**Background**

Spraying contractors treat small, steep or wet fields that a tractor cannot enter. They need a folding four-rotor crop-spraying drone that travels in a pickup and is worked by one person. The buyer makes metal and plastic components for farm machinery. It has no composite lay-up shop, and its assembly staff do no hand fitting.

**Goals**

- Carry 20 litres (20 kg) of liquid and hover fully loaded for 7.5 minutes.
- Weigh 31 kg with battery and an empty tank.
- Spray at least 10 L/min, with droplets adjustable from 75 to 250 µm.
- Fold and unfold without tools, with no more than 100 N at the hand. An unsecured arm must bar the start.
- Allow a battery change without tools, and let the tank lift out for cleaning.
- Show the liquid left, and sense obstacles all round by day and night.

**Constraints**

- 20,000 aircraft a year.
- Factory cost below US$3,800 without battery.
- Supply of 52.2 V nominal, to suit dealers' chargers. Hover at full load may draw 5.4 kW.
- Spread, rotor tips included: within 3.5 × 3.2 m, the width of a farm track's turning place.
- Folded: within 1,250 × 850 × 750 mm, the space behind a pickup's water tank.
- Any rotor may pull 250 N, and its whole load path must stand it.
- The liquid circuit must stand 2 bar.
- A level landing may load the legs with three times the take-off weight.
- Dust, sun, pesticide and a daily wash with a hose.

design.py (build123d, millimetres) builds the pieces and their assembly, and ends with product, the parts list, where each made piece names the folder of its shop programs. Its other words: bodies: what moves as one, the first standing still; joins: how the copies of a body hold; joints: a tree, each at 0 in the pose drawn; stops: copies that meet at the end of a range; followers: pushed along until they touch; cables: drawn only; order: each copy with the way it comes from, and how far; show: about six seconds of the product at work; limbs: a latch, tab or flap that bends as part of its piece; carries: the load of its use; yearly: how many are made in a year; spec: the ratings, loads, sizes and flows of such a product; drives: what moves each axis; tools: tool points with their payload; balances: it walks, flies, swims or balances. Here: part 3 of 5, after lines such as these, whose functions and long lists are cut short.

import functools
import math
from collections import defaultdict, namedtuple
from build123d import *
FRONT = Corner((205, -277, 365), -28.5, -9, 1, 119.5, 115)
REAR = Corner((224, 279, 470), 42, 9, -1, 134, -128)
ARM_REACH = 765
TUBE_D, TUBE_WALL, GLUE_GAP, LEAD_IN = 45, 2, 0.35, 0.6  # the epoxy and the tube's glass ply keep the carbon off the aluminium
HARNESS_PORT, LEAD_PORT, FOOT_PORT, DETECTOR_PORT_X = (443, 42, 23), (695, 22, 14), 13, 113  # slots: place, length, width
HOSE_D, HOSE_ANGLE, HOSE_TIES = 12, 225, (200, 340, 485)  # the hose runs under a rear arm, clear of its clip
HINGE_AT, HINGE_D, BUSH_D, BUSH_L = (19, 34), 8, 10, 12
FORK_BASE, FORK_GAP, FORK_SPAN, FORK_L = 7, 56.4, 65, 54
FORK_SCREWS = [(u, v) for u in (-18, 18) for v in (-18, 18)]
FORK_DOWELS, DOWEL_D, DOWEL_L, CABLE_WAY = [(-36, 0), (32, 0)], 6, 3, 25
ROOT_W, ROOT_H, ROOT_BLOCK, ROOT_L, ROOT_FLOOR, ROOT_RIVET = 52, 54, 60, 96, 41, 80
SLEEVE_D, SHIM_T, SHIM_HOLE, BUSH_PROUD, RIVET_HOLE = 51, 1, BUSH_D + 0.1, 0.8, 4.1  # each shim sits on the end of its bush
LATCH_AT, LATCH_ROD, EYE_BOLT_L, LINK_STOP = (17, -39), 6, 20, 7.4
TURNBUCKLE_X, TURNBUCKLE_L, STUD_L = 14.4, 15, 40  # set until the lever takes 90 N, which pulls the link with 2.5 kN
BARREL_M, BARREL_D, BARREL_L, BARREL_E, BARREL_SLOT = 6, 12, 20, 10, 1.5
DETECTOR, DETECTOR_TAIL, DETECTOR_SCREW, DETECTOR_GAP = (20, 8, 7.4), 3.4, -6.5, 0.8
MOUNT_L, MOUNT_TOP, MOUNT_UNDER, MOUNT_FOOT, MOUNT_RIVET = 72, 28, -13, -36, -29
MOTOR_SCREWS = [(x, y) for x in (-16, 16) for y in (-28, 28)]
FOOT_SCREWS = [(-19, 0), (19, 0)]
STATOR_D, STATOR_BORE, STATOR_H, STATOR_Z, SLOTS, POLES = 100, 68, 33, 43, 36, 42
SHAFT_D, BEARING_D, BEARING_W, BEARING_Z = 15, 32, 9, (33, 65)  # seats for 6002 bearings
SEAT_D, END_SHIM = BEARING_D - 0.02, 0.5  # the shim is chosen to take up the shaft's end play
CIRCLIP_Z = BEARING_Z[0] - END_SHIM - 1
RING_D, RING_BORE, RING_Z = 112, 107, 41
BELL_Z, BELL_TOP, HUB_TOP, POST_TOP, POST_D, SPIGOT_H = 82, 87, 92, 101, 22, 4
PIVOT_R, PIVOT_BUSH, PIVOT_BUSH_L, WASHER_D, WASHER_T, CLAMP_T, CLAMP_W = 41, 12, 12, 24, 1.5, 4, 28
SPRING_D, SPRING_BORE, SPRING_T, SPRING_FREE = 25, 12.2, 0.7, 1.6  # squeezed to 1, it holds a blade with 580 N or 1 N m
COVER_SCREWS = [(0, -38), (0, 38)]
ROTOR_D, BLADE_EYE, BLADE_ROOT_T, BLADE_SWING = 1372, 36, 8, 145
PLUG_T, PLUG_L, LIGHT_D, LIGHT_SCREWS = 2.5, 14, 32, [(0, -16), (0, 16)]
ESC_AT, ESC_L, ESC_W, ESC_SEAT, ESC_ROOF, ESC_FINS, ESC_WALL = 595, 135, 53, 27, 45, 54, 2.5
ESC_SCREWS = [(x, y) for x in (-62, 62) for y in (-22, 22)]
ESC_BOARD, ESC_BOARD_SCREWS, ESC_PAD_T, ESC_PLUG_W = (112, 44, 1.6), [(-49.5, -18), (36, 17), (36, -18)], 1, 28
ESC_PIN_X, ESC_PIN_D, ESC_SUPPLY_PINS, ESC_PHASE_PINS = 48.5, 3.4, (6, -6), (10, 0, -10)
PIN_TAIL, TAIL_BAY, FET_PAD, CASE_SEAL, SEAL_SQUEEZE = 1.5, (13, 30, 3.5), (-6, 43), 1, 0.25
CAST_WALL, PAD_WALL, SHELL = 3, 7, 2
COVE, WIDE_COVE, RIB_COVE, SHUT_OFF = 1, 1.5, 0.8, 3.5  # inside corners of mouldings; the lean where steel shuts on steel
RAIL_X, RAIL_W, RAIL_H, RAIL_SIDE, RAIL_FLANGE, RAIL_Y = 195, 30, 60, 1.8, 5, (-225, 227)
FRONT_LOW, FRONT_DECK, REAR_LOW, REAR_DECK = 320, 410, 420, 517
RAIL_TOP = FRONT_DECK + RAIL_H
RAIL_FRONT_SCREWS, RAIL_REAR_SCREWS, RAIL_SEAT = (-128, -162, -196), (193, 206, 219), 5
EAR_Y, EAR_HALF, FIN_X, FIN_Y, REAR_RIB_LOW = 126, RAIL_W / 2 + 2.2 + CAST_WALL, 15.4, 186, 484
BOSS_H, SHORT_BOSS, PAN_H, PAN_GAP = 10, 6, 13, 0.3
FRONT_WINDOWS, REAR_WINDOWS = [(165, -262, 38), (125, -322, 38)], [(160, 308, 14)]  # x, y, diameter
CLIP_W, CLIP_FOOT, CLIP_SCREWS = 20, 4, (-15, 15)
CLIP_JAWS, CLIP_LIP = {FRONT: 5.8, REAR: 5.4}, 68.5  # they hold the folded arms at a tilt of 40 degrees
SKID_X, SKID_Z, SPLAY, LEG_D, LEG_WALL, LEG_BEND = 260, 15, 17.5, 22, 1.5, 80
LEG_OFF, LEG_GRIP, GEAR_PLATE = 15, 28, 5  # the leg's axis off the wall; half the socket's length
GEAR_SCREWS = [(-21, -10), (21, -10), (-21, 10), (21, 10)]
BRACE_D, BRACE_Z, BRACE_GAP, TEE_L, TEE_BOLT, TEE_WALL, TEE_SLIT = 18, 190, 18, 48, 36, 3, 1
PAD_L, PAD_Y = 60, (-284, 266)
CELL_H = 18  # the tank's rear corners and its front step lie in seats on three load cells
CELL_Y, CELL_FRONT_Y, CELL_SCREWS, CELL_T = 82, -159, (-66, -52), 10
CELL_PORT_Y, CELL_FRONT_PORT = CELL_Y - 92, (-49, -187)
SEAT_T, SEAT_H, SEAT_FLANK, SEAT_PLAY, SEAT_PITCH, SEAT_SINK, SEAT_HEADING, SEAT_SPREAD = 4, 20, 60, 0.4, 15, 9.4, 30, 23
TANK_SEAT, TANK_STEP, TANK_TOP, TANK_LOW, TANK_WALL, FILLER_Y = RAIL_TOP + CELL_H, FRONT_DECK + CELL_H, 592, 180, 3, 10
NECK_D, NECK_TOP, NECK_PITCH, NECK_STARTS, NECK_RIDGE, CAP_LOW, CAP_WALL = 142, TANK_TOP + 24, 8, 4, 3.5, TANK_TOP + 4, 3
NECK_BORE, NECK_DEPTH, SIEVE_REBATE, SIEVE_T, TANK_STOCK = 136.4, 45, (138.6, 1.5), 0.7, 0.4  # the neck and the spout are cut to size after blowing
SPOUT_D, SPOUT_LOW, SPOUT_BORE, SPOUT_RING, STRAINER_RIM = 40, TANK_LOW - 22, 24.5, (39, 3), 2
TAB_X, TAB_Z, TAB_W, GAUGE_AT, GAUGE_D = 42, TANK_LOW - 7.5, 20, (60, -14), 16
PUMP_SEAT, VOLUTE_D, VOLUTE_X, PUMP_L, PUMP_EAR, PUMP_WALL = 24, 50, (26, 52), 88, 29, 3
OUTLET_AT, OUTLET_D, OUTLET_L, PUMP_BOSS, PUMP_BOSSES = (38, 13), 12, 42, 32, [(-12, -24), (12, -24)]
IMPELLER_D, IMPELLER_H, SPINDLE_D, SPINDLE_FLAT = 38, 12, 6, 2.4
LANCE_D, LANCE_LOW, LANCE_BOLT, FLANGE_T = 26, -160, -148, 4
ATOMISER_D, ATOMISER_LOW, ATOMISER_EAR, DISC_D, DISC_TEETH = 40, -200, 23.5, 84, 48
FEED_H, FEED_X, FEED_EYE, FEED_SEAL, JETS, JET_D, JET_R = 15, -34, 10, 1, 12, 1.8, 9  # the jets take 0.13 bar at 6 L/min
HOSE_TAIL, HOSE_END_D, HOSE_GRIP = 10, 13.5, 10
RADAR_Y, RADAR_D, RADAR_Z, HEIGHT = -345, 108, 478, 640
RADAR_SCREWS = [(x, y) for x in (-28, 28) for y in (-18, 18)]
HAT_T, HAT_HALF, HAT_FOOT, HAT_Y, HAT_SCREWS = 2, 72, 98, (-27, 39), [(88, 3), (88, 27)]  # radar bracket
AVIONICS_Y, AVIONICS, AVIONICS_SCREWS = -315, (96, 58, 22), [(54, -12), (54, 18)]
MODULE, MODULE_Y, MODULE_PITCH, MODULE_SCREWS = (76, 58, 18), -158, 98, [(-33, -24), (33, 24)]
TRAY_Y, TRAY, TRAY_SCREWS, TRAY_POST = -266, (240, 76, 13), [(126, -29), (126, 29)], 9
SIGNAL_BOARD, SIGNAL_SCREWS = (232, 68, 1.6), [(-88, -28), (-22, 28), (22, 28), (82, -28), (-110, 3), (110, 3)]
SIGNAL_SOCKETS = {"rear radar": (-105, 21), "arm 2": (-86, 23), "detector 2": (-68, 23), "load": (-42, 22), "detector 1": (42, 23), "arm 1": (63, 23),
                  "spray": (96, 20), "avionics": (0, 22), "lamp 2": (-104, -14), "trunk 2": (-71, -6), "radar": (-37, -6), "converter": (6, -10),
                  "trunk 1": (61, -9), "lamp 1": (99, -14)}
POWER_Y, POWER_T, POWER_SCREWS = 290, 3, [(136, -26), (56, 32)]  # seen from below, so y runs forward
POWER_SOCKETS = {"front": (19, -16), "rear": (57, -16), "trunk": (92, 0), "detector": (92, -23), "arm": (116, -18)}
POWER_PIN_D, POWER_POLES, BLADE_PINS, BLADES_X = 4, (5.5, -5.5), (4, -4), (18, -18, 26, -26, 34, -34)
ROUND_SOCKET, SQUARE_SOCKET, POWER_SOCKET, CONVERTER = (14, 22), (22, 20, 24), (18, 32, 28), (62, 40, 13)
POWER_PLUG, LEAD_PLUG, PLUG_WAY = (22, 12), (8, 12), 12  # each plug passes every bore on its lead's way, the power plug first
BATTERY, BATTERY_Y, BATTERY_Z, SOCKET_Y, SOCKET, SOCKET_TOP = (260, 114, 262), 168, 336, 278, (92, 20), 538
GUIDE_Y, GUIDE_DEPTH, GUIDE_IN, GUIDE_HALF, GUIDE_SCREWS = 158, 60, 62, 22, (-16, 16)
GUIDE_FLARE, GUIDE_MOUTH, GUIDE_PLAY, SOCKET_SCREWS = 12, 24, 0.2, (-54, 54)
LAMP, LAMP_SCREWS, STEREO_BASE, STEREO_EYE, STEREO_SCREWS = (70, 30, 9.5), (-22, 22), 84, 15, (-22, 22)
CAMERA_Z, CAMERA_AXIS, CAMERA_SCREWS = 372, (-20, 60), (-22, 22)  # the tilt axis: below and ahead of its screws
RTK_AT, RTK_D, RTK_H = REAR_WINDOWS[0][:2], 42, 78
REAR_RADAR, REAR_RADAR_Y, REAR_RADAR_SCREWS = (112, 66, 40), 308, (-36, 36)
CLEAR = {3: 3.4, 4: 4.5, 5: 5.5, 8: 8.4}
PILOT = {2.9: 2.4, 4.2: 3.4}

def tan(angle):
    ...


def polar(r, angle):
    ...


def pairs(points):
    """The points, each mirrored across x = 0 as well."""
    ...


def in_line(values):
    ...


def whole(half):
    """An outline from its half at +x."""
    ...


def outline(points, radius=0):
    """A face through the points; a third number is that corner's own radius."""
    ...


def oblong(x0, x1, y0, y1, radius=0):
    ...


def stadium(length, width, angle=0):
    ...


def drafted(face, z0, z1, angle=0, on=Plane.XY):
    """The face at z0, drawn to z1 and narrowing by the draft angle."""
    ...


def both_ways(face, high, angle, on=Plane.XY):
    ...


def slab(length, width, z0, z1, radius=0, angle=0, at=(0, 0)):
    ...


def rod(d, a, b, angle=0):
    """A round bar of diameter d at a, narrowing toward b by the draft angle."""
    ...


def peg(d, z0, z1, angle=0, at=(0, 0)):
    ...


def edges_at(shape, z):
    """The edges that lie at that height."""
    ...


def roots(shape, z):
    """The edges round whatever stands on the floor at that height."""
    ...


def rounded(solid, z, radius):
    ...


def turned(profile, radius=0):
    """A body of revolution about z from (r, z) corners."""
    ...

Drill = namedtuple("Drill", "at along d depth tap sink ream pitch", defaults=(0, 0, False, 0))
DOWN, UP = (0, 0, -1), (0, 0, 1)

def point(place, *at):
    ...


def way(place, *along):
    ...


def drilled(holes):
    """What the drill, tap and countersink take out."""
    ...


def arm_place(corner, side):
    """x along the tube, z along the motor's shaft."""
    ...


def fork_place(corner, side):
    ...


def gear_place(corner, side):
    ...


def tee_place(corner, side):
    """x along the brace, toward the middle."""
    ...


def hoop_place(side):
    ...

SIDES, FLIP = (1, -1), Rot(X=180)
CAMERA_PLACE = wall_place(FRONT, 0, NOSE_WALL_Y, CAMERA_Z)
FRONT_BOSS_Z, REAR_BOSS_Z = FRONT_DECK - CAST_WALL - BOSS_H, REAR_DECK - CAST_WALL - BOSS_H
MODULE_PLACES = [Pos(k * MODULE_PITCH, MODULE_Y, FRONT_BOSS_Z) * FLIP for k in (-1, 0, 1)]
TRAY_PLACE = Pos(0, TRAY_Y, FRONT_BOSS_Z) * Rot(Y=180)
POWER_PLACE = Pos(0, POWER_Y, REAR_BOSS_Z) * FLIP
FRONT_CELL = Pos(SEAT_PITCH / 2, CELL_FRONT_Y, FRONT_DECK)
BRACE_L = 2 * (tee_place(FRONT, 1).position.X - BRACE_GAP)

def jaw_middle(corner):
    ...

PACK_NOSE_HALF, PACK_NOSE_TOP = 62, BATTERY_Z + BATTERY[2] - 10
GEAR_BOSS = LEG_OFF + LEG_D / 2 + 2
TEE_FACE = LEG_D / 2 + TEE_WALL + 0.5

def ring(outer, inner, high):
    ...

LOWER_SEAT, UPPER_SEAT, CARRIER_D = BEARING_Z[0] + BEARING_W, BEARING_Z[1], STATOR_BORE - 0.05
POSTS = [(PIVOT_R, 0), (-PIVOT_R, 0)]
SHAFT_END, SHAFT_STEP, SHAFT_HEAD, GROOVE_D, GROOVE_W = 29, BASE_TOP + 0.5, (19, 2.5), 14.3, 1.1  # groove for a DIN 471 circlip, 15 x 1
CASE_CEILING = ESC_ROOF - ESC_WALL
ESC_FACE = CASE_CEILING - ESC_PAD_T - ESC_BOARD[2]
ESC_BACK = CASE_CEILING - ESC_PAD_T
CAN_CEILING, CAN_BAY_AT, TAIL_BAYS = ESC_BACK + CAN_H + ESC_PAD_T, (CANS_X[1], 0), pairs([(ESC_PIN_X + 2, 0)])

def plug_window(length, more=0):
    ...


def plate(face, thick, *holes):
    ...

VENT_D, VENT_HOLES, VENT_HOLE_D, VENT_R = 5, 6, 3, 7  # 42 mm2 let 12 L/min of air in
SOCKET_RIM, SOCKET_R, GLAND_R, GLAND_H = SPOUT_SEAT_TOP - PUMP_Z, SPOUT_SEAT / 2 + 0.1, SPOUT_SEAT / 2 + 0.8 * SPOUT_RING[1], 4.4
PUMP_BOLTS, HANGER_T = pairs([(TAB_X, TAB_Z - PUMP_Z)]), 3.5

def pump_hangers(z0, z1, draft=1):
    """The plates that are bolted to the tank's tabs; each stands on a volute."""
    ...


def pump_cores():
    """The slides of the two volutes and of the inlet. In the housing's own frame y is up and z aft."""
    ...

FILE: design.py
def make_pump_housing():
    """One inlet under the tank's spout, between two volutes that stand back to back."""
    (x0, x1), r = VOLUTE_X, VOLUTE_D / 2
    with BuildPart() as side:
        add(Plane.YZ.location * turned([(0, 0), (10.2, 0), (10.2, x0 - 0.5, WIDE_COVE), (r, x0 + 0.3, 2), (r, x1), (0, x1)]))
        for y in (PUMP_EAR, -PUMP_EAR):
            add([rod(7, (x1 - 11, y, 0), (x1, y, 0)), both_ways(oblong(x1 - 11, x1, *sorted((y, y * 0.8))), 1.5, 0)])
        add(drafted(oblong(x1 - 11, x1, r - 2, PUMP_EAR + 3.5), 0, -TANK_WALL - 0.6, 1))  # joins the upper ear to the hanger
        add(peg(OUTLET_D, OUTLET_L, 0, -0.6, OUTLET_AT))
        fillet(side.edges(Select.NEW), WIDE_COVE)
        add(peg(OUTLET_D - 4.5, OUTLET_L, 0, 0.6, OUTLET_AT), mode=Mode.SUBTRACT)
        add([rod(PILOT[2.9], (x1 - 9, y, 0), (x1, y, 0)) for y in (PUMP_EAR, -PUMP_EAR)], mode=Mode.SUBTRACT)
    with BuildPart() as housing:
        socket, mouth, gland = SOCKET_R + PUMP_WALL, GLAND_R + PUMP_WALL, SOCKET_RIM - GLAND_H
        add(Plane.ZX.location * turned([(0, -13.6), (14, -13, 2), (14.6, PUMP_SEAT - 3.4, WIDE_COVE), (socket, PUMP_SEAT - 3, 2), (socket, gland - 4, WIDE_COVE),
                                        (mouth, gland - 1.5), (mouth, SOCKET_RIM), (0, SOCKET_RIM)]))
        add([side.part, side.part.mirror(Plane.YZ)])
        fillet(housing.edges(Select.NEW), COVE)
        add(pump_hangers(-TANK_WALL, -TANK_WALL - HANGER_T))
        add([peg(CLEAR[4], -TANK_WALL, -TANK_WALL - HANGER_T, -1, spot) for spot in PUMP_BOLTS], mode=Mode.SUBTRACT)
        add([slab(8, 5.4, -TANK_WALL - HANGER_T, -TANK_WALL - 0.1, angle=1, at=spot) for spot in pairs([(x1 - 6, PUMP_EAR - 1.4)])], mode=Mode.SUBTRACT)  # cores the ears' backs
        add(both_ways(oblong(-x0 - 1, x0 + 1, -24, -8), 1.5, 1))  # web that carries meter and adapter
        add([peg(9.2, 0, end * PUMP_BOSS, 0.7, spot) for spot in PUMP_BOSSES for end in SIDES])
        fillet(housing.edges(Select.NEW).filter_by(GeomType.CIRCLE) - edges_at(housing, 0), COVE)
        add(pump_cores() + [peg(PILOT[4.2], end * PUMP_BOSS, 0, 0.5, spot) for spot in PUMP_BOSSES for end in SIDES], mode=Mode.SUBTRACT)
    return housing.part


def spindle(z0, z1, play=0):
    """A shaft end with a driving flat."""
    return peg(SPINDLE_D + play, z0, z1).split(Plane.YZ.offset(SPINDLE_FLAT + play / 2), Keep.BOTTOM)


def make_impeller():
    with BuildPart() as impeller:
        add([peg(IMPELLER_D + 4 * COVE, 0, SHELL), peg(10.5, 0, 7, 1.5)])
        with PolarLocations(13, 6):  # radial vanes pump either way round
            add(slab(11, 1.8, 1, IMPELLER_H, 0.6, 1))
        fillet(roots(impeller, SHELL), COVE)
        add(peg(IMPELLER_D, 0, IMPELLER_H, 2), mode=Mode.INTERSECT)
        add(spindle(0, 7, 0.1), mode=Mode.SUBTRACT)
    return impeller.part


LANCE_DRAFT = 0.6
LANCE_END_D = LANCE_D - 2 * (MOUNT_FOOT - LANCE_LOW) * tan(LANCE_DRAFT)
LANCE_HOLES = [Drill((0, TEE_FACE, LANCE_BOLT), (0, -1, 0), CLEAR[4], 2 * TEE_FACE + 1)]


def lance_bore():
    return peg(LANCE_D - 5, MOUNT_FOOT, LANCE_LOW, LANCE_DRAFT)


def spray_lance_moulding():
    with BuildPart() as lance:
        add(peg(LANCE_D, MOUNT_FOOT, LANCE_LOW, LANCE_DRAFT))
        chamfer(edges_at(lance, LANCE_LOW), COVE)  # leads into the atomiser's socket, and clears its corner
        add(drafted(stadium(48, LANCE_D + 3), MOUNT_FOOT, MOUNT_FOOT - FLANGE_T, 2))
        add([lance_bore()] + [peg(CLEAR[4] + 0.1, MOUNT_FOOT - FLANGE_T, MOUNT_FOOT, 0.7, spot) for spot in FOOT_SCREWS], mode=Mode.SUBTRACT)
    return lance.part


def make_spray_lance():
    with BuildPart() as lance:
        add(spray_lance_moulding())
        add(drilled(LANCE_HOLES), mode=Mode.SUBTRACT)
    return lance.part


ATOMISER_EARS, FEED_TOP = [(0, ATOMISER_EAR), (0, -ATOMISER_EAR)], ATOMISER_LOW - 3
FEED_LOW, FEED_RIM = FEED_TOP - FEED_H, FEED_TOP - FEED_SEAL
FEED_Z = (FEED_LOW + FEED_RIM) / 2


def atomiser_room():
    roof = LANCE_LOW - 2.5
    return [rounded(peg(ATOMISER_D - 5, ATOMISER_LOW, roof, 1), roof, WIDE_COVE), *[peg(PILOT[2.9], ATOMISER_LOW, ATOMISER_LOW + 9, at=spot) for spot in ATOMISER_EARS]]


def atomiser_housing_moulding():
    """A cup over the motor, with the socket for the lance."""
    with BuildPart() as housing:
        add([peg(ATOMISER_D, ATOMISER_LOW, LANCE_LOW, 1), peg(2 * TEE_FACE + 0.2, LANCE_LOW, LANCE_LOW + 24, 0.6)])
        fillet(edges_at(housing, LANCE_LOW), WIDE_COVE)
        add([peg(8, ATOMISER_LOW, ATOMISER_LOW + 11, 1, spot) for spot in ATOMISER_EARS])
        add(slab(3, 2 * ATOMISER_EAR, ATOMISER_LOW, ATOMISER_LOW + 11, angle=1))
        socket = rounded(peg(LANCE_END_D + 0.2, LANCE_LOW, LANCE_LOW + 25, -LANCE_DRAFT), LANCE_LOW, COVE)
        add([*atomiser_room(), socket, peg(12, LANCE_LOW, LANCE_LOW - 3)], mode=Mode.SUBTRACT)
    return housing.part


def make_atomiser_housing():
    with BuildPart() as housing:
        add(atomiser_housing_moulding())
        add(drilled(LANCE_HOLES), mode=Mode.SUBTRACT)
    return housing.part


def feed_gallery():
    floor, inner, outer = FEED_LOW + SHELL, FEED_EYE / 2 + SHELL, ATOMISER_D / 2 - 2.4
    return turned([(inner + 0.3, floor), (outer - 0.3, floor, 1), (outer, FEED_TOP), (inner, FEED_TOP)])


def feed_hollows():
    """The gallery, the spindle's eye and the screw holes."""
    return [feed_gallery(), peg(FEED_EYE + 0.4, FEED_LOW, FEED_TOP, 0.8), *(peg(CLEAR[3] + 0.1, FEED_LOW, FEED_TOP, 0.6, spot) for spot in ATOMISER_EARS)]


def feed_bore():
    return rod(HOSE_TAIL - 2.5, (FEED_X - 4, 0, FEED_Z), (-JET_R - 3, 0, FEED_Z), 0.6) - feed_gallery()


def make_feed_ring():
    """A gallery under the motor that shares the liquid among a ring of jets round the disc's hub."""
    with BuildPart() as feed:
        add([peg(ATOMISER_D, FEED_Z, end, 1) for end in (FEED_LOW, FEED_RIM)])
        add([peg(8, FEED_Z, end, 1, spot) for spot in ATOMISER_EARS for end in (FEED_LOW, FEED_RIM)])
        add([peg(6.4, FEED_RIM, FEED_TOP, 1, spot) for spot in ATOMISER_EARS])  # these limit the gasket's squeeze
        add([rod(HOSE_TAIL, (FEED_X, 0, FEED_Z), (0, 0, FEED_Z)), rod(HOSE_TAIL + 0.8, (FEED_X + 2, 0, FEED_Z), (FEED_X, 0, FEED_Z), 10)])  # barbed tail
        add([*feed_hollows(), feed_bore()], mode=Mode.SUBTRACT)
        with PolarLocations(JET_R, JETS):
            add(peg(JET_D, FEED_LOW, FEED_LOW + SHELL), mode=Mode.SUBTRACT)
    return feed.part


DISC_HUB = 7


def make_atomiser_disc():
    with BuildPart() as disc:
        step = 360 / DISC_TEETH
        extrude(outline([polar(DISC_D / 2 - depth, (k + part) * step) for k in range(DISC_TEETH) for depth, part in ((2.5, 0), (0, 0.4), (0, 0.6))]), SHELL)
        add(peg(11, 0, DISC_HUB, 1.5))
        with PolarLocations(24, 12):  # vanes
            add(slab(26, 1.2, 1, 4.5, angle=1.5))
        add(spindle(0, DISC_HUB, 0.1), mode=Mode.SUBTRACT)
    return disc.part


# ================================================================ bought: fasteners, grommets and seals
HEADS = {"ISO4762": {3: (5.5, 3, 2.5), 4: (7, 4, 3), 5: (8.5, 5, 4)}, "ISO10642": {4: (8.96, 2.48, 2.5), 5: (11.2, 3.1, 3)}, "TAPPING": {2.9: (5.5, 2.4, 2), 4.2: (8, 3.5, 3)},
         "ISO7380": {3: (5.7, 1.65, 2), 4: (7.6, 2.2, 2.5), 5: (9.5, 2.75, 3), 8: (14, 4.4, 5)}}  # diameter, height, key
NUTS = {4: (7, 3.2, 5), 6: (10, 5.2, 7)}  # across flats, hexagon's height, height
# Every machine screw comes with a locking patch on its thread.
SCREWS = {"Fork screw": ("ISO10642", 5, 14), "Rail screw": ("ISO7380", 5, 10), "Gear screw": ("ISO4762", 5, 12), "Leg bolt": ("ISO4762", 5, 35),
          "Cell screw": ("ISO4762", 5, 16), "Motor screw": ("ISO4762", 5, 50), "Cross bolt": ("ISO4762", 4, 35), "Cover screw": ("ISO4762", 4, 8),
          "Panel screw": ("ISO4762", 4, 10), "Module screw": ("ISO4762", 3, 10), "Small screw": ("ISO7380", 3, 8), "Blade bolt": ("ISO7380", 8, 30),
          "Guide screw": ("ISO7380", 5, 16), "Foot screw": ("ISO4762", 4, 12), "Bell screw": ("ISO7380", 3, 6), "Seat screw": ("ISO10642", 4, 12), "Pump bolt": ("ISO4762", 4, 16),
          "Case screw": ("TAPPING", 2.9, 25), "Tapping screw": ("TAPPING", 2.9, 9.5), "Meter screw": ("TAPPING", 4.2, 16)}


def hexagon(flats, z0, z1):
    return drafted(outline([polar(flats / math.sqrt(3), 60 * k) for k in range(6)]), z0, z1)


def unit(adds, cuts=()):
    """A bought part: its bodies, less its holes."""
    with BuildPart() as part:
        add(list(adds))
        if cuts:
            add(list(cuts), mode=Mode.SUBTRACT)
    return part.part


def screw(name):
    kind, d, length = SCREWS[name]
    head, high, key = HEADS[kind][d]
    r, rim = d / 2, head / 2
    tip = [(0.2 * r, -length), (r, 0.8 * d - length)] if kind == "TAPPING" else [(0.76 * r, -length), (r, 0.12 * d - length)]
    crown = {"ISO4762": [(r, 0), (rim, 0), (rim, 0.9 * high), (0.9 * rim, high)], "ISO10642": [(r, -high), (rim, 0)],
             "ISO7380": [(r, 0), (rim, 0), (rim, 0.2 * high), (0.8 * rim, 0.65 * high), (0.45 * rim, high)],
             "TAPPING": [(r, 0), (rim, 0), (rim, 0.55 * high), (0.65 * rim, high)]}[kind]
    top = crown[-1][1]
    return unit([turned([(0, -length), *tip, *crown, (0, top)])], [hexagon(key, top, top - 0.55 * high)])


def lock_nut(d):
    flats, body, high = NUTS[d]
    return unit([hexagon(flats, 0, body), peg(0.94 * flats, body, high, 15)], [peg(d, 0, high)])


def make_hinge_bolt():
    top = FORK_SPAN / 2
    return unit([peg(13, top, top + 5.5), peg(HINGE_D - 0.03, -top, top), peg(6, -top, -top - 9.5)], [hexagon(4, top + 5.5, top + 2.2)])


def make_latch_pin():
    r = LATCH_ROD / 2
    return unit([turned([(0, 0), (r - 0.6, 0), (r, 0.6), (r, 17.4), (r - 0.6, 18), (0, 18)])])


def make_eye_bolt():
    return unit([peg(14, -3.5, 3.5), rod(LATCH_ROD, (0, 0, 0), (EYE_BOLT_L, 0, 0))], [peg(LATCH_ROD + 0.1, -4, 4)])


def make_turnbuckle():
    return unit([hexagon(10, 0, TURNBUCKLE_L)], [peg(LATCH_ROD, 0, TURNBUCKLE_L)])


def make_latch_stud():
    r = LATCH_ROD / 2
    return unit([turned([(0, -STUD_L), (r - 0.6, -STUD_L), (r, 0.6 - STUD_L), (r, 0), (0, 0)])])


def make_tube_rivet():
    back = TUBE_D / 2 - TUBE_WALL - SLEEVE_D / 2 - 0.1
    return unit([turned([(0, back - 4), (2.1, back - 4, 1), (3, back - 1.4, 1), (2, back), (2, 0), (4.2, 0), (4.2, 0.6), (1.2, 1.6), (1.2, 0.5), (0, 0.5)])])


def make_blade_spring():
    inner, outer = SPRING_BORE / 2, SPRING_D / 2
    return unit([turned([(inner, 0), (outer, SPRING_FREE - SPRING_T), (outer, SPRING_FREE), (inner, SPRING_T)])])


def make_barrel_nut():
    with BuildPart() as barrel:
        Cylinder(BARREL_D / 2, BARREL_L, align=(Align.CENTER, Align.CENTER, Align.MAX))
        chamfer(barrel.edges().filter_by(GeomType.CIRCLE), 0.5)
        with Locations(Location((0, 0, -BARREL_E), (0, 90, 0))):  # the cross thread
            Cylinder(BARREL_M / 2, 2 * BARREL_D, mode=Mode.SUBTRACT)
        Box(2 * BARREL_D, BARREL_SLOT, 2 * BARREL_SLOT, mode=Mode.SUBTRACT)  # the slot shows which way the thread runs
    return barrel.part


def make_circlip():
    with BuildPart() as clip:
        with BuildSketch():
            with Locations((0, 0.4)):
                Circle(GROOVE_D / 2 + 1.8)
            with Locations((0, -8)):
                Rectangle(10, 4)
            Circle(GROOVE_D / 2, mode=Mode.SUBTRACT)
            with Locations((0, -9)):
                Rectangle(3.3, 6, mode=Mode.SUBTRACT)
            with Locations((-3.35, -8.4), (3.35, -8.4)):
                Circle(0.85, mode=Mode.SUBTRACT)
        extrude(amount=1)
    return clip.part


def grommet(hole, panel):
    r, lip = hole / 2, hole / 2 + 1
    return unit([turned([(r - 2.5, -1.5, 1), (lip, -1.5, 1), (lip, 0), (r, 0), (r, panel), (lip, panel), (lip, panel + 1.5, 1), (r - 2.5, panel + 1.5, 1)])])


def make_cable_bush():
    """Lines the cable way through fork and frame."""
    r, low, top = CABLE_WAY / 2, -PAD_WALL - 1, FORK_BASE - 0.1
    return unit([turned([(r - 1, low), (r, low), (r, 0), (r + 2, 0), (r + 2, top), (r - 1, top, 2)])])


def make_root_grommet():
    """Rounds the mouth that the loom bends over when the arm folds."""
    r = CABLE_WAY / 2
    return unit([turned([(r - 0.8, 0, 1.2), (r + 1, 0), (r + 1, 4), (r - 0.8, 4, 1.2)])])


def make_hose_clip():
    r = HOSE_END_D / 2
    return unit([peg(2 * r + 1.2, 0, 7), *[slab(5, 0.8, 1.5, 5.5, at=(r + 1.5, y)) for y in (-3, 3)]], [peg(2 * r - 0.4, 0, 7)])


def make_leg_cap():
    bore = LEG_D - 2 * LEG_WALL
    return unit([turned([(0, -10), (bore / 2, -10), (bore / 2 + 0.3, 0), (LEG_D / 2, 0), (LEG_D / 2, 3, 2), (0, 3)])], [peg(bore - 4, -10, 0)])


PUMP_RING = (41, 2)


def o_ring(bore, cord):
    return unit([Solid.make_torus((bore + cord) / 2, cord / 2)])


# ================================================================ bought: arm
TUBE_END = ARM_REACH + MOUNT_L / 2


def arm_tube(hand):
    """hand: the side that the arm folds to."""
    slots = [(HARNESS_PORT, -90 * hand), (LEAD_PORT, -90 * hand)]
    cuts = [Pos(x, 0) * Rot(X=angle) * drafted(stadium(length, width), 0, TUBE_D) for (x, length, width), angle in slots]
    cuts += [peg(FOOT_PORT, 0, -TUBE_D, at=(ARM_REACH, 0)), rod(RIVET_HOLE, (ARM_REACH + MOUNT_RIVET, -30, 0), (ARM_REACH + MOUNT_RIVET, 30, 0))]
    cuts += [Rot(X=corner.roll) * peg(RIVET_HOLE, -30, 30, at=(ROOT_RIVET, 0)) for corner in (FRONT, REAR)]
    cuts += [rod(d, (x, 0, 0), (x, -hand * TUBE_D, 0)) for x, d in ((DETECTOR_PORT_X, FOOT_PORT), (ESC_AT, RIVET_HOLE))]
    cuts += [rod(TUBE_D - 2 * (TUBE_WALL - RIB_COVE), (TUBE_END, 0, 0), (TUBE_END - TUBE_WALL, 0, 0), 45)]  # leads the plug in, and clears its root
    return unit([Plane.YZ.offset(ROOT_FLOOR).location * ring(TUBE_D, TUBE_D - 2 * TUBE_WALL, TUBE_END - ROOT_FLOOR)], cuts)


def slot_grommet(slot):
    """Edging for a slot in the tube, which runs along x."""
    _, length, width = slot
    lip, neck = (drafted(stadium(length + more, width + more), 0, TUBE_D) & Plane.YZ.offset(-length).location * ring(TUBE_D + 2, bore, 2 * length)
                 for more, bore in ((2.4, TUBE_D), (0, TUBE_D - 2 * TUBE_WALL)))
    return unit([lip, neck], [drafted(stadium(length - 2, width - 2), 0, TUBE_D)])


def make_stator():
    with BuildPart() as stator:
        with BuildSketch(Plane.XY.offset(STATOR_Z)):
            Circle(STATOR_D / 2)
            Circle(STATOR_BORE / 2, mode=Mode.SUBTRACT)
        extrude(amount=STATOR_H)
        with BuildSketch(Plane.XY.offset(STATOR_Z - 4.5)):  # coil ends
            with PolarLocations(STATOR_D / 2 - 6.8, SLOTS):
                Rectangle(9.6, 5.8)
        extrude(amount=STATOR_H + 9)
    return stator.part

def make_magnet_ring():
    with BuildPart() as rotor:
        add(Pos(0, 0, RING_Z) * ring(RING_D, RING_BORE, BELL_Z - RING_Z))
        with BuildSketch(Plane.XY.offset(STATOR_Z)):
            with PolarLocations(STATOR_D / 2 + 2.2, POLES):
                Rectangle(3.2, 6)
        extrude(amount=STATOR_H)
    return rotor.part


def make_arm_detector():
    length, width, high = DETECTOR
    return unit([slab(length, width, 0, DETECTOR_TAIL, 1), slab(12, width, 0, high, 1, at=(length / 2 - 6, 0))], [peg(3.2, 0, high, at=(DETECTOR_SCREW, 0))])


def make_hose_tie():
    """A cable tie round tube and hose."""
    with BuildPart() as tie:
        for band, mode in ((1.2, Mode.ADD), (-0.02, Mode.SUBTRACT)):
            big, small, apart = TUBE_D / 2 + band, HOSE_D / 2 + 0.2 + band, (TUBE_D + HOSE_D) / 2
            turn = math.degrees(math.acos((big - small) / apart))
            (x0, y0), (x1, y1) = polar(big, turn), polar(small, turn)
            with BuildSketch():
                Circle(big)
                with Locations((apart, 0)):
                    Circle(small)
                add(outline([(x0, -y0), (apart + x1, -y1), (apart + x1, y1), (x0, y0)]))
            extrude(amount=2.4, both=True, mode=mode)
        add(slab(5, 6, -3.5, 3.5, 1, at=(apart + small + 3, 0)))  # head
    return tie.part


def make_status_light():
    lens = turned([(0, 0), (12.5, 0), (11.5, 14, 9), (0, 14)])
    return unit([peg(LIGHT_D, 0, 3), drafted(stadium(41, 9, 90), 0, 3), lens, peg(LEAD_PLUG[0], 0, -LEAD_PLUG[1])], [peg(3.2, 0, 3, at=spot) for spot in LIGHT_SCREWS])


def make_radio_antenna():
    whip = turned([(0, -115), (5, -115, 3), (6, -26), (11, -FLANGE_T), (0, -FLANGE_T)])
    return unit([drafted(stadium(48, 26), 0, -FLANGE_T), whip], [peg(CLEAR[4], 0, -FLANGE_T, at=spot) for spot in FOOT_SCREWS])


PLUG_OUT = ESC_L / 2 + 16


def controller_plug(pins):
    """A socket on the board's face, with the tails of its power pins, and its plug."""
    body = slab(ESC_L + 4, ESC_PLUG_W, ESC_SEAT, ESC_FACE, angle=2.5).split(Plane.YZ.offset(ESC_BOARD[0] / 2 - 11))
    return unit([body, drafted(oblong(ESC_L / 2 + 1, PLUG_OUT, -ESC_PLUG_W / 2 - 5, ESC_PLUG_W / 2 + 5, 4), ESC_SEAT, ESC_ROOF + 1),
                 *[peg(ESC_PIN_D - 0.3, ESC_FACE, ESC_BACK + PIN_TAIL, at=(ESC_PIN_X, y)) for y in pins]])


def make_plug_seal():
    """Lines the case's window; the case's gasket closes it underneath."""
    return unit([plug_window(ESC_WALL + 1.5, SEAL_SQUEEZE)], [plug_window(10, -CASE_SEAL)])


def make_thermal_pad():
    """Under the half bridges only, clear of all solder tails."""
    return plate(oblong(*FET_PAD, -ESC_BOARD[1] / 2 + 2, ESC_BOARD[1] / 2 - 2, 2), ESC_PAD_T, (ESC_BOARD_SCREWS[1:], 8))


# ================================================================ bought: electrics
def make_round_socket():
    d, high = ROUND_SOCKET
    return unit([peg(d, 0, high - 8), peg(d - 3, 0, high), slab(3, 3, 0, high - 8, at=(d / 2, 0))])


def square_socket(length, width, high, radius):
    """A socket with its plug and catch."""
    return unit([slab(length, width, 0, high - 9, radius), slab(length - 3, width - 3, 0, high, radius - 1.5), slab(6, 3, 6, high - 4, at=(0, width / 2 - 1))])


def make_power_socket():
    length, width, high = POWER_SOCKET
    return unit([slab(length, width, 0, high - 9, 8), drafted(stadium(*POWER_PLUG, 90), 0, high), slab(6, 4, 6, high - 4, at=(0, POWER_PLUG[0] / 2 + 1))])


def make_converter():
    length, width, high = CONVERTER
    return unit([slab(length, width, 0, high, 4, 5)], [Pos(length / 2 - 8, 0) * drafted(stadium(9, 3.2, 90), high, high - 6)])


SOCKET_H = SOCKET_TOP - REAR_BOSS_Z


def make_battery_socket():
    """Its flange is screwed up against the deck, so that plugging doesn't load the solder joints."""
    blades = [part for x in BLADES_X for part in (slab(2, 14, SOCKET_H, SOCKET_H + 12, at=(x, 0)), slab(2, 14, SOCKET_H + 12, SOCKET_H + 14, angle=20, at=(x, 0)))]
    return unit([slab(*SOCKET, 0, SOCKET_H, 3), slab(SOCKET[0] + 28, SOCKET[1], 1, BOSS_H, 3), *blades], [peg(4, BOSS_H, 2, at=spot) for spot in in_line(SOCKET_SCREWS)])


def make_battery():
    length, width, high = BATTERY
    top = BATTERY_Z + high
    less, floor = 3 + GUIDE_DEPTH * tan(0.6) + GUIDE_PLAY, 3 - GUIDE_DEPTH
    section = oblong(-GUIDE_IN - 15, -EAR_HALF - less, less - GUIDE_HALF, GUIDE_HALF - less, 5)
    lug = Pos(RAIL_X, GUIDE_Y, RAIL_TOP + RAIL_SEAT) * (drafted(section, floor + 8, 3) + drafted(section, floor + 8, floor, 30))
    slot = drafted(outline(whole([(1.8, 0), (1.8, 4.5), (1, 8), (1, 11), (1.8, 12), (1.8, 15)])), -8.2, 8.2, on=Plane.XZ)
    with BuildPart() as battery:
        add(slab(length, width, BATTERY_Z, top, 16, at=(0, BATTERY_Y)))
        chamfer(battery.edges().group_by(Axis.Z)[-1] + battery.edges().group_by(Axis.Z)[0], 8)
        add(drafted(oblong(-PACK_NOSE_HALF, PACK_NOSE_HALF, BATTERY_Y, SOCKET_Y + 15, 10), SOCKET_TOP + 1, PACK_NOSE_TOP))  # connector nose; the lugs take the weight
        add([lug, lug.mirror(Plane.YZ)])
        add(drafted(outline(whole([(64, top + 20, 6), (74, top - 1, 0), (92, top - 1, 0), (76, top + 34, 12)])), -BATTERY_Y - 12, -BATTERY_Y + 12, on=Plane.XZ))  # handle
        for x in BLADES_X:  # funnels, and slots with more play than the guides leave; the sprung contacts in their waists float
            add([Pos(x, SOCKET_Y, SOCKET_TOP) * slot, slab(7, 20, SOCKET_TOP + 1, SOCKET_TOP + 4.5, angle=30, at=(x, SOCKET_Y))], mode=Mode.SUBTRACT)
        add([slab(8, 70, z, z + 6, at=(side * length / 2, BATTERY_Y)) for z in range(490, 580, 14) for side in SIDES], mode=Mode.SUBTRACT)  # vents
        add(peg(14, top, top + 1.5, at=(0, BATTERY_Y + 32)))  # power button
    return battery.part


SEAT_SCREWS = in_line((0, -SEAT_PITCH))


def make_load_cell():
    top = CELL_H - SEAT_T
    holes = [peg(CLEAR[5], 0, top, at=(x, 0)) for x in CELL_SCREWS] + [peg(4, 0, top, at=spot) for spot in SEAT_SCREWS]
    return unit([drafted(oblong(CELL_SCREWS[0] - 8, CELL_SCREWS[1] + 8, -11, 11, 2), 0, CELL_T), drafted(oblong(CELL_SCREWS[1] + 6, 6, -10, 10, 2), 2, top - 1),
                 drafted(oblong(-SEAT_PITCH - 6, 6, -10, 10, 2), 2, top)], [*holes, Pos(-32, 0, 7.5) * drafted(stadium(18, 6), -12, 12, on=Plane.XZ)])


def make_module():
    length, width, high = MODULE
    notches = [cut for spot in MODULE_SCREWS for cut in (slab(13, 13, 4, high, 3, at=spot), peg(CLEAR[3], 0, 4, at=spot))]
    case, seam, lid = slab(length, width, 0, high - 6.6, 4), slab(length - 1, width - 1, 0, high - 3, 3.5), slab(length, width, high - 6, high - 2, 4)
    return unit([case, seam, lid, slab(34, 26, 0, high, 2), slab(22, 12, 3, 15, 2, at=(0, width / 2))], notches)


def make_avionics():
    length, width, high = AVIONICS
    fins = [slab(2.5, width - 8, 0, high + 6, at=(x, 0)) for x in range(-40, 41, 8)]
    return unit([slab(length, width, 0, high, 5), slab(length + 22, width - 10, 0, 3, 3), *fins], [peg(CLEAR[3], 0, 3, at=spot) for spot in pairs(AVIONICS_SCREWS)])


def make_radar_base():
    return unit([peg(RADAR_D, 0, 48)], [peg(4, 0, 10, at=spot) for spot in RADAR_SCREWS])


def make_radome():
    r, top = RADAR_D / 2, HEIGHT - RADAR_Z
    return unit([turned([(0, 48), (r, 48), (r - 3, top, 10), (0, top)])])


def make_rear_radar():
    length, width, high = REAR_RADAR
    with BuildPart() as radar:
        add(slab(length, width, 0, -high, 14, 4))
        fillet(radar.edges().group_by(Axis.Z)[0], 8)
        add([peg(4, 0, -9, at=(x, 0)) for x in REAR_RADAR_SCREWS], mode=Mode.SUBTRACT)
    return radar.part


def make_rtk_antenna():
    r = RTK_D / 2
    return unit([turned([(0, -9), (6, -9), (6, 0), (r - 3, 0), (r - 8, 10), (r - 8, 22), (r, 30, 3), (r - 1, RTK_H, 7), (0, RTK_H)])])


def make_panel_nut():
    return unit([hexagon(16, 0, 3)], [peg(12, 0, 3)])


LAMP_EYES = (-17, 17)


def make_lamp():
    length, width, high = LAMP
    cuts = [peg(20, high + 2, high - 1.5, at=(x, 0)) for x in LAMP_EYES] + [peg(3, 0, 7.2, at=(x, 0)) for x in LAMP_SCREWS]
    return unit([drafted(stadium(length, width), 0, high + 2, 10)], cuts)


def make_lamp_lens():
    return unit([turned([(0, 0), (10, 0), (10, 2), (6, 4.5, 6), (0, 4.5)])])


def make_stereo_camera():
    eyes = [(x, 0) for x in (-STEREO_BASE / 2, STEREO_BASE / 2)]
    return unit([drafted(stadium(STEREO_BASE + 20, 20), -SHELL, -11), *[peg(STEREO_EYE, -3, 4, at=eye) for eye in eyes]],
                [peg(11, 4, 2, 30, eye) for eye in eyes] + [peg(3, -SHELL, -10, at=(x, 0)) for x in STEREO_SCREWS])


def make_gimbal():
    """Wall plate and yoke with the tilt motor."""
    y, z = CAMERA_AXIS
    arm = outline([(12, 2, 0), (12, z + 8, 6), (y - 11, z + 11, 9), (y - 11, z - 11, 9), (7, z - 22, 0), (7, 2, 0)])
    return unit([slab(76, 24, 0, 4, 3), drafted(oblong(-36, 36, 7, 12), 2, z + 2), drafted(arm, 28, 36, on=Plane.YZ), drafted(arm, -28, -36, on=Plane.YZ), rod(26, (24, y, z), (42, y, z))],
                [peg(CLEAR[3], 0, 4, at=(x, 0)) for x in CAMERA_SCREWS] + [rod(8.1, (-34, y, z), (34, y, z))])


def make_camera():
    return unit([rod(36, (-23.8, 0, 0), (23.8, 0, 0)), rod(8, (-33.9, 0, 0), (33, 0, 0)), peg(24, 0, 24)], [peg(18, 24, 21, 40)])


# ================================================================ bought: spraying
def make_pump_motor():
    r, spigot, floor = VOLUTE_D / 2, VOLUTE_D / 2 - PUMP_WALL - 0.2, PUMP_RING[0] / 2 - 0.05
    body = turned([(0, -PUMP_L), (r - 3, -PUMP_L, 4), (r - 3, -64), (r, -64), (r, -56), (r - 1.5, -56), (r - 1.5, -8), (r, -8), (r, 0), (spigot, 0), (spigot, 1.6),
                   (floor, 1.6), (floor, 4.4), (spigot, 4.4), (spigot - 0.3, 6), (4.05, 6), (4.05, 0), (11.5, 0), (11.5, -32), (0, -32)])
    return unit([body, drafted(stadium(2 * PUMP_EAR + 8, 9, 90), 0, -3) - peg(24, 0, -3)], [peg(3.2, 0, -3, at=(0, y)) for y in (PUMP_EAR, -PUMP_EAR)])


def make_pump_rotor():
    return unit([peg(22, -31.9, -0.1), peg(8, -1, 8), spindle(8, 15), peg(4, 15, 22)])


METER_TOP, METER_HALF, METER_Z, ADAPTER_PLUG = 34, 54, PUMP_BOSS + 19, (0, 12)


def hung_box(half, top, depth):
    """A sealed case with a tab that two screws hold on the pump housing."""
    body = [drafted(oblong(-half, half, -14, top, 8), PUMP_BOSS, PUMP_BOSS + depth), drafted(oblong(-19, 19, -31, 0, 4), PUMP_BOSS, PUMP_BOSS + 3)]
    return body, [peg(CLEAR[4], PUMP_BOSS, PUMP_BOSS + 3, at=spot) for spot in PUMP_BOSSES]


def make_flow_meter():
    body, cuts = hung_box(METER_HALF, METER_TOP, 28)
    for x, y in pairs([OUTLET_AT]):
        end = math.copysign(METER_HALF + 14, x)
        body += [rod(HOSE_TAIL, (x, y, METER_Z), (end, y, METER_Z)), rod(HOSE_TAIL + 0.8, (end - math.copysign(2, x), y, METER_Z), (end, y, METER_Z), 10)]  # barbed tail
        cuts += [peg(OUTLET_D + 0.25, OUTLET_L, PUMP_BOSS, -0.6, (x, y)), peg(7.5, OUTLET_L, METER_Z + 4, at=(x, y)), rod(7, (x, y, METER_Z), (end, y, METER_Z))]
    return unit(body, cuts)


def make_spray_adapter():
    """The spray cable is unplugged at its face."""
    body, cuts = hung_box(40, 30, 20)
    return unit([*body, Pos(*ADAPTER_PLUG, PUMP_BOSS + 20) * make_round_socket()], cuts)


def make_level_gauge():
    """Pushed into its grommet from outside."""
    return unit([peg(22, 0, -8), peg(12.6, 0, 14), peg(12.6, 14, 17, 20), peg(7, 0, 70), peg(11, 40, 58)])


def make_gauge_gasket():
    r = GAUGE_D / 2
    return unit([turned([(6, 0), (11, 0), (11, SHELL), (r, SHELL), (r, 13, 1), (6, 13)])])


def make_outlet_strainer():
    """Its spigot is pushed into the pumps' inlet, and it comes out with them from below."""
    r = SPOUT_BORE / 2 - 0.25
    return unit([turned([(9, -6), (10.6, -6), (10.96, -5), (11.03, 0), (17, 0), (17, STRAINER_RIM), (r, STRAINER_RIM), (r - 1, 46), (0, 46), (0, 44), (9, 44)])],
                [Rot(Z=angle) * slab(30, 1.2, 6, 41) for angle in range(0, 180, 20)])


def make_filler_sieve():
    r, basket = SIEVE_REBATE[0] / 2, NECK_BORE / 2 - 0.3
    return unit([turned([(0, -60), (r - 18, -60), (basket, -6), (basket, 0), (r - 0.15, 0), (r - 0.15, SIEVE_T), (basket - 0.6, SIEVE_T), (basket - 0.6, -6),
                          (r - 18.5, SIEVE_T - 60), (0, SIEVE_T - 60)])],
                [slab(3, 70, -61, -58, at=(x, 0)) for x in range(-30, 31, 10)])


def make_cap_vent():
    """The umbrella lies under the roof: suction lifts it off the air holes, and slosh presses it shut."""
    r = VENT_D / 2
    return unit([turned([(0, -2), (r + 1, -2), (11, -0.5), (11, 0), (r, 0), (r, CAP_WALL), (r + 0.8, CAP_WALL), (r + 0.8, CAP_WALL + 1), (1, CAP_WALL + 2.4), (0, CAP_WALL + 2.4)])])


DISC_Z = FEED_LOW - DISC_HUB - 1


def make_atomiser_motor():
    low = ATOMISER_LOW
    return unit([peg(33, low, low + 34), peg(LEAD_PLUG[0], low + 34, low + 34 + LEAD_PLUG[1]), peg(ATOMISER_D, low, low - 3), drafted(stadium(2 * ATOMISER_EAR + 8, 9, 90), low, low - 3)],
                [peg(19, low + 4, low + 28), peg(8.1, low - 3, low + 4)] + [peg(3.2, low, low - 3, at=spot) for spot in ATOMISER_EARS])


def make_atomiser_rotor():
    low = ATOMISER_LOW
    return unit([peg(18, low + 4.1, low + 27.9), peg(8, low + 5, DISC_Z + DISC_HUB), spindle(DISC_Z, DISC_Z + DISC_HUB), peg(4, DISC_Z, DISC_Z - 7)])


# ================================================================ copies, joints and order of assembly
AT, BODIES = defaultdict(list), defaultdict(list)
ORDER, JOINS, JOINTS, STOPS, DRIVES, LIMBS, FOLLOWERS = [], [], [], [], [], [], []
HOME, ALONG_X = Location(), Plane.YZ.location
# rotor: heading of the line through the blades' pivots; swing: how far each blade is turned out of that line
Arm = namedtuple("Arm", "name corner side spin rotor swing")
ARMS = [Arm("front right", FRONT, -1, 1, 34, 90), Arm("front left", FRONT, 1, -1, 34, 90), Arm("rear left", REAR, 1, 1, 32, 0), Arm("rear right", REAR, -1, -1, 42, 90)]


def copy(piece, place, body="frame"):
    AT[piece].append(place)
    BODIES[body].append(name := f"{piece}-{len(AT[piece])}")
    return name


def step(steps, names, place, come=UP, travel=60, **more):
    steps.append({"put": list(names), "from": way(place, *come), "travel": travel, **more})


def put(steps, piece, place, body="frame", come=UP, travel=60, join=None, **more):
    """One copy, which comes from a direction of its own frame; join is (the other copy, how)."""
    name = copy(piece, place, body)
    step(steps, [name], place, come, travel, **more)
    if join:
        JOINS.append([name, *join])
    return name


def screws(steps, piece, place, spots, z=0, body="frame"):
    step(steps, [copy(piece, place * Pos(x, y, z), body) for x, y in spots], place, UP, SCREWS[piece][2] + 4)


def group(steps, name, inner, place=HOME, come=UP, travel=100, **more):
    steps.append({"group": name, "steps": inner})
    step(steps, ["@" + name], place, come, travel, **more)


def hinge(name, on, place, span=None, **more):
    JOINTS.append({"name": name, "type": "hinge", "on": on, "moves": name, "at": place.position, "axis": way(place, *UP), **({"range": span} if span else {}), **more})


def drive(name, on, place, by, rated, peak, speed, span=None):
    hinge(name, on, place, span)
    DRIVES.append({"joint": name, "by": by, "rated": rated, "peak": peak, "speed": speed, "brake": False})


def cross_bolt(steps, place, body="frame"):
    screws(steps, "Cross bolt", place, [(0, 0)], TEE_FACE, body)
    put(steps, "Lock nut", place * FLIP * Pos(0, 0, TEE_FACE), body, travel=10)


def on_rail(side, y, z=RAIL_TOP):
    """x points outward."""
    return Pos(side * RAIL_X, y, z) * Rot(Z=90 - 90 * side)


FORKS, CLIPS = {}, {}


def fit_frame():
    ORDER.append({"put": [copy("Front frame", HOME)]})
    for side in SIDES:
        rail = put(ORDER, "Rail", Pos(side * RAIL_X, 0, FRONT_DECK))
        put(ORDER, "Lead grommet", on_rail(side, CELL_PORT_Y, RAIL_TOP - RAIL_FLANGE), travel=10, join=(rail, "glue"))
    screws(ORDER, "Rail screw", Pos(0, 0, FRONT_DECK - RAIL_SEAT) * Rot(Y=180), pairs([(RAIL_X, y) for y in RAIL_FRONT_SCREWS]))
    put(ORDER, "Rear frame", HOME)
    screws(ORDER, "Rail screw", HOME, pairs([(RAIL_X, y) for y in RAIL_REAR_SCREWS]), RAIL_TOP + RAIL_SEAT)
    for x, y, _ in pairs(FRONT_WINDOWS):
        put(ORDER, "Deck grommet", Pos(x, y, FRONT_DECK - CAST_WALL), travel=10)
    for x, y, z in [(*CELL_FRONT_PORT, FRONT_DECK), *pairs([(*RTK_AT, REAR_DECK)])]:
        put(ORDER, "Small grommet", Pos(x, y, z - CAST_WALL), travel=10)
    for arm in ARMS:
        place = fork_place(arm.corner, arm.side)
        FORKS[arm] = put(ORDER, "Hinge fork", place)
        screws(ORDER, "Fork screw", place, FORK_SCREWS, FORK_BASE)
        put(ORDER, "Cable bush", place, travel=20, join=(FORKS[arm], "glue"))
        up = -arm.corner.fold_side
        foot = on_rail(arm.side, arm.corner.clip_y, RAIL_TOP if up > 0 else FRONT_DECK)
        CLIPS[arm] = put(ORDER, "Upper clip" if up > 0 else "Lower clip", foot * Plane.XZ.location, come=(0, up, 0))
        screws(ORDER, "Rail screw", foot * Rot(X=90 - 90 * up), [(0, y) for y in CLIP_SCREWS], CLIP_FOOT - 0.1)
        (x, y), own = jaw_middle(arm.corner), foot * Plane.XZ.location
        low, high = sorted((y, y + up * 32))
        LIMBS.append({"name": f"{arm.name} clip", "of": CLIPS[arm], "box": [[x - 30, low, -CLIP_W], [x + 22, high, CLIP_W]],
                      "at": point(own, x - (TUBE_D + CLIP_JAWS[arm.corner]) / 2, y, 0), "axis": way(own, 0, 0, up), "range": [0, 4.5]})
    for side in SIDES:
        put(ORDER, "Battery guide", place := on_rail(side, GUIDE_Y, RAIL_TOP + RAIL_SEAT), travel=70)
        screws(ORDER, "Guide screw", place, [(0, y) for y in GUIDE_SCREWS], 3)
    cells = [(FRONT_CELL, "Front seat", Pos(-SEAT_PITCH / 2, 0) * Rot(Z=-90))]
    cells += [(Pos(side * RAIL_X, CELL_Y, RAIL_TOP) * Rot(Z=90), "Corner seat", Rot(Z=side * (SEAT_HEADING - 90))) for side in SIDES]
    for place, seat, turn in cells:
        put(ORDER, "Load cell", place)
        screws(ORDER, "Cell screw", place, in_line(CELL_SCREWS), CELL_T)
        put(ORDER, seat, place * Pos(0, 0, CELL_H) * turn)
        screws(ORDER, "Seat screw", place, SEAT_SCREWS, CELL_H - 0.2)


def fit_landing_gear():
    for side in SIDES:
        steps = []
        hoop = put(steps, "Landing hoop", hoop_place(side))
        for y in PAD_Y:
            steps.append({"put": [pad := copy("Foot pad", hoop_place(side) * Pos(0, y + PAD_L / 2, 0) * Rot(X=90))], "along": hoop})
            JOINS.append([pad, hoop, "glue"])
        for corner in (FRONT, REAR):
            put(steps, "Gear bracket", gear_place(corner, side), come=(0, 1, 0))
            put(steps, "Leg cap", gear_place(corner, side) * Pos(0, LEG_GRIP, LEG_OFF) * Rot(X=-90), travel=15, join=(hoop, "press"))
        group(ORDER, f"landing gear {side}", steps, come=(side, 0, 0), travel=40)
        for corner in (FRONT, REAR):
            screws(ORDER, "Gear screw", gear_place(corner, side), GEAR_SCREWS, GEAR_PLATE)
            screws(ORDER, "Leg bolt", gear_place(corner, side), [(0, 0)], GEAR_BOSS)
    for corner in (FRONT, REAR):
        for side in SIDES:
            put(ORDER, "Brace clamp B", tee_place(corner, side), come=DOWN, travel=20)
            if side > 0:
                put(ORDER, "Gear brace", tee_place(corner, side) * Pos(BRACE_L / 2 + BRACE_GAP, 0, 0), travel=20)
            put(ORDER, "Brace clamp A", tee_place(corner, side), travel=20)
            for x in (0, TEE_BOLT):
                cross_bolt(ORDER, tee_place(corner, side) * Pos(x, 0, 0))


SIGNAL_FACE, POWER_FACE = TRAY_PLACE * Pos(0, 0, TRAY_POST + SIGNAL_BOARD[2]), POWER_PLACE * Pos(0, 0, POWER_T)
SOCKET_KINDS = {"load": "Payload socket", "spray": "Payload socket", "trunk": "Trunk socket", "avionics": "Trunk socket",
                "converter": "Converter", "front": "Power socket", "rear": "Power socket"}


def socket_kind(use):
    return SOCKET_KINDS.get(use.rstrip(" 12"), "Round socket")


def fit_electrics():
    steps = []
    board = put(steps, "Power board", POWER_PLACE)
    for use, spot in POWER_SOCKETS.items():
        for x, y in pairs([spot]):
            put(steps, socket_kind(use), POWER_FACE * Pos(x, y), join=(board, "solder"))
    put(steps, "Battery socket", Pos(0, SOCKET_Y, REAR_BOSS_Z), join=(board, "solder"))
    group(ORDER, "power board", steps, POWER_PLACE, travel=140)
    screws(ORDER, "Panel screw", POWER_FACE, pairs(POWER_SCREWS))
    screws(ORDER, "Panel screw", Pos(0, SOCKET_Y, REAR_DECK), in_line(SOCKET_SCREWS))
    steps = []
    put(steps, "Signal tray", TRAY_PLACE)
    inner = []
    board = put(inner, "Signal board", TRAY_PLACE * Pos(0, 0, TRAY_POST))
    for use, spot in SIGNAL_SOCKETS.items():
        put(inner, socket_kind(use), SIGNAL_FACE * Pos(*spot), join=(board, "solder"))
    group(steps, "signal board", inner, TRAY_PLACE)
    screws(steps, "Tapping screw", SIGNAL_FACE, SIGNAL_SCREWS)
    group(ORDER, "signal tray", steps, TRAY_PLACE)
    screws(ORDER, "Panel screw", TRAY_PLACE, pairs(TRAY_SCREWS), 3)
    for piece, place in zip(("Spray controller", "Load sensor unit", "Radio module"), MODULE_PLACES):
        put(ORDER, piece, place, travel=90)
        screws(ORDER, "Module screw", place, MODULE_SCREWS, 4)
    put(ORDER, "Avionics", place := Pos(0, AVIONICS_Y, FRONT_DECK))
    screws(ORDER, "Module screw", place, pairs(AVIONICS_SCREWS), 3)
    steps, radar, hat = [], Pos(0, RADAR_Y, RADAR_Z), Pos(0, RADAR_Y, FRONT_DECK)
    put(steps, "Radar bracket", hat)
    step(steps, [copy("Radar base", radar), copy("Radome", radar)], radar)
    screws(steps, "Panel screw", radar * FLIP, RADAR_SCREWS, HAT_T)
    group(ORDER, "radar", steps)
    screws(ORDER, "Panel screw", hat, pairs(HAT_SCREWS), HAT_T)
    head = CAMERA_PLACE * Pos(0, *CAMERA_AXIS)
    step(ORDER, parts := [copy("Gimbal", CAMERA_PLACE), copy("Camera", head, "camera tilt")], CAMERA_PLACE)
    screws(ORDER, "Small screw", CAMERA_PLACE, in_line(CAMERA_SCREWS), 4)
    drive("camera tilt", "frame", head * ALONG_X, parts, 0.03, 0.06, 90, [-15, 90])


def fit_motor(arm, steps, motor):
    body, rotor = f"{arm.name} fold", f"{arm.name} rotor"
    heading = arm.corner.heading if arm.side > 0 else 180 - arm.corner.heading
    turn = motor * Rot(Z=arm.rotor - heading)
    fixed, moving = [], []
    base = put(fixed, "Motor base", motor, body)
    inner_rings = []
    for z, come in zip(BEARING_Z, (DOWN, UP)):
        rings = [copy("Bearing outer ring", motor * Pos(0, 0, z), body), copy("Bearing inner ring", motor * Pos(0, 0, z), rotor)]
        step(fixed, rings, motor, come, 20)
        JOINS.append([rings[0], base, "press"])
        inner_rings.append(rings[1])
        if come is DOWN:
            put(fixed, "Bearing spacer", motor * Pos(0, 0, LOWER_SEAT), rotor)
    stator = put(fixed, "Stator", motor, body, join=(base, "glue"))
    bell = put(moving, "Motor bell", turn, rotor)
    shaft = put(moving, "Motor shaft", turn, rotor, travel=70, join=(bell, "press"))
    magnets = put(moving, "Magnet ring", turn, rotor, DOWN, join=(bell, "glue"))
    group(fixed, f"{arm.name} bell", moving, motor)
    JOINS.extend([ring_name, shaft, "press"] for ring_name in inner_rings)
    put(fixed, "End shim", turn * Pos(0, 0, BEARING_Z[0] - END_SHIM), rotor, DOWN, 10)
    put(fixed, "Circlip", turn * Pos(0, 0, CIRCLIP_Z), rotor, DOWN, 10, (shaft, "snap"))
    group(steps, f"{arm.name} motor", fixed, motor)
    screws(steps, "Motor screw", motor * FLIP, MOTOR_SCREWS, -MOUNT_UNDER, body)
    put(steps, "Motor cover", turn, rotor)
    screws(steps, "Bell screw", turn, COVER_SCREWS, BELL_TOP + SHELL, rotor)
    drive(rotor, body, motor, [stator, magnets], 8, 16, 15000)  # 0.2 N m an ampere; 125 N of thrust take 6.4 N m at 1,470 rpm
    return turn


def fit_blades(arm, turn):
    rotor, low = f"{arm.name} rotor", POST_TOP + WASHER_T
    for k, side in enumerate(SIDES):
        pivot, name = turn * Rot(Z=180 * k) * Pos(PIVOT_R, 0), f"{arm.name} blade {k + 1}"
        put(ORDER, "Blade bush", pivot * Pos(0, 0, POST_TOP), rotor)
        put(ORDER, "Blade washer", pivot * Pos(0, 0, POST_TOP), rotor)
        blade = put(ORDER, "Blade CCW" if arm.spin > 0 else "Blade CW", pivot * Pos(0, 0, low + BLADE_ROOT_T / 2) * Rot(Z=-side * arm.swing), name)
        washer = put(ORDER, "Blade washer", pivot * Pos(0, 0, low + BLADE_ROOT_T), rotor)
        put(ORDER, "Blade spring", pivot * Pos(0, 0, low + BLADE_ROOT_T + WASHER_T - 0.3), rotor)
        span, other = [side * arm.swing - BLADE_SWING, side * arm.swing + BLADE_SWING], {f"{arm.name} blade {2 - k}": -side * arm.swing}
        hinge(name, rotor, pivot * Pos(0, 0, low), span, after=other if arm.swing else {}, holds_by=[washer, blade])
    top = POST_TOP + PIVOT_BUSH_L
    put(ORDER, "Blade clamp", turn * Pos(0, 0, top), rotor)
    screws(ORDER, "Blade bolt", turn, POSTS, top + CLAMP_T, rotor)


def controller_place(arm):
    """The controller sits on the side that the arm folds to."""
    return arm_place(arm.corner, arm.side) * Pos(ESC_AT, 0, 0) * Rot(X=-90 * arm.corner.fold_side * arm.side)


def fit_controller(arm, steps):
    body, place, inner, card = f"{arm.name} fold", controller_place(arm), [], []
    ceiling = place * Pos(0, 0, CASE_CEILING) * FLIP
    case = put(inner, "Controller case", place, body)
    put(inner, "Capacitor pad", place * Pos(*CAN_BAY_AT, CAN_CEILING) * FLIP, body, join=(case, "glue"))
    put(inner, "Thermal pad", ceiling, body)
    board = put(card, "Controller board", ceiling * Pos(0, 0, ESC_PAD_T), body)
    for piece, angle in (("Motor plug", 0), ("Controller plug", 180)):
        put(inner, "Plug seal", place * Rot(Z=angle) * Pos((ESC_L - ESC_WALL) / 2, 0), body, DOWN, join=(case, "glue"))
        put(card, piece, place * Rot(Z=angle), body, DOWN, join=(board, "solder"))
    group(inner, f"{arm.name} controller board", card, ceiling)
    screws(inner, "Small screw", ceiling, ESC_BOARD_SCREWS, ESC_PAD_T + ESC_BOARD[2], body)
    put(steps, "Case gasket", place * Pos(0, 0, ESC_SEAT - CASE_SEAL), body)
    group(steps, f"{arm.name} controller", inner, place)
    screws(steps, "Case screw", place, ESC_SCREWS, ESC_ROOF, body)


def fit_hose(steps, tip, tail, body):
    """The hose's end, stretched over a tail and clipped."""
    end = put(steps, "Hose end", tip * Pos(0, 0, -HOSE_GRIP), body, travel=15, join=(tail, "press"))
    put(steps, "Hose clip", tip * Pos(0, 0, 0.5 - HOSE_GRIP), body, travel=15, join=(end, "clamp"))


def fit_atomiser(arm, steps, motor):
    body, disc = f"{arm.name} fold", f"{arm.name} atomiser"
    put(steps, "Atomiser housing", motor, body, DOWN)
    cross_bolt(steps, motor * Pos(0, 0, LANCE_BOLT) * Rot(X=90), body)
    step(steps, parts := [copy("Atomiser motor", motor, body), copy("Atomiser rotor", motor, disc)], motor, DOWN)
    put(steps, "Feed gasket", motor * Pos(0, 0, FEED_RIM), body, DOWN)
    feed = put(steps, "Feed ring", motor, body, DOWN)
    screws(steps, "Case screw", motor * FLIP, ATOMISER_EARS, -FEED_LOW, body)
    fit_hose(steps, motor * Pos(FEED_X, 0, FEED_Z) * Rot(Y=-90), feed, body)
    put(steps, "Atomiser disc", motor * Pos(0, 0, DISC_Z), disc, DOWN, 20)
    put(steps, "Lock nut", motor * Pos(0, 0, DISC_Z) * FLIP, disc, travel=10)
    drive(disc, body, motor, parts, 0.14, 0.28, 60000)  # flings 4.5 L/min at 10,000 rpm, 6 L/min at 7,500
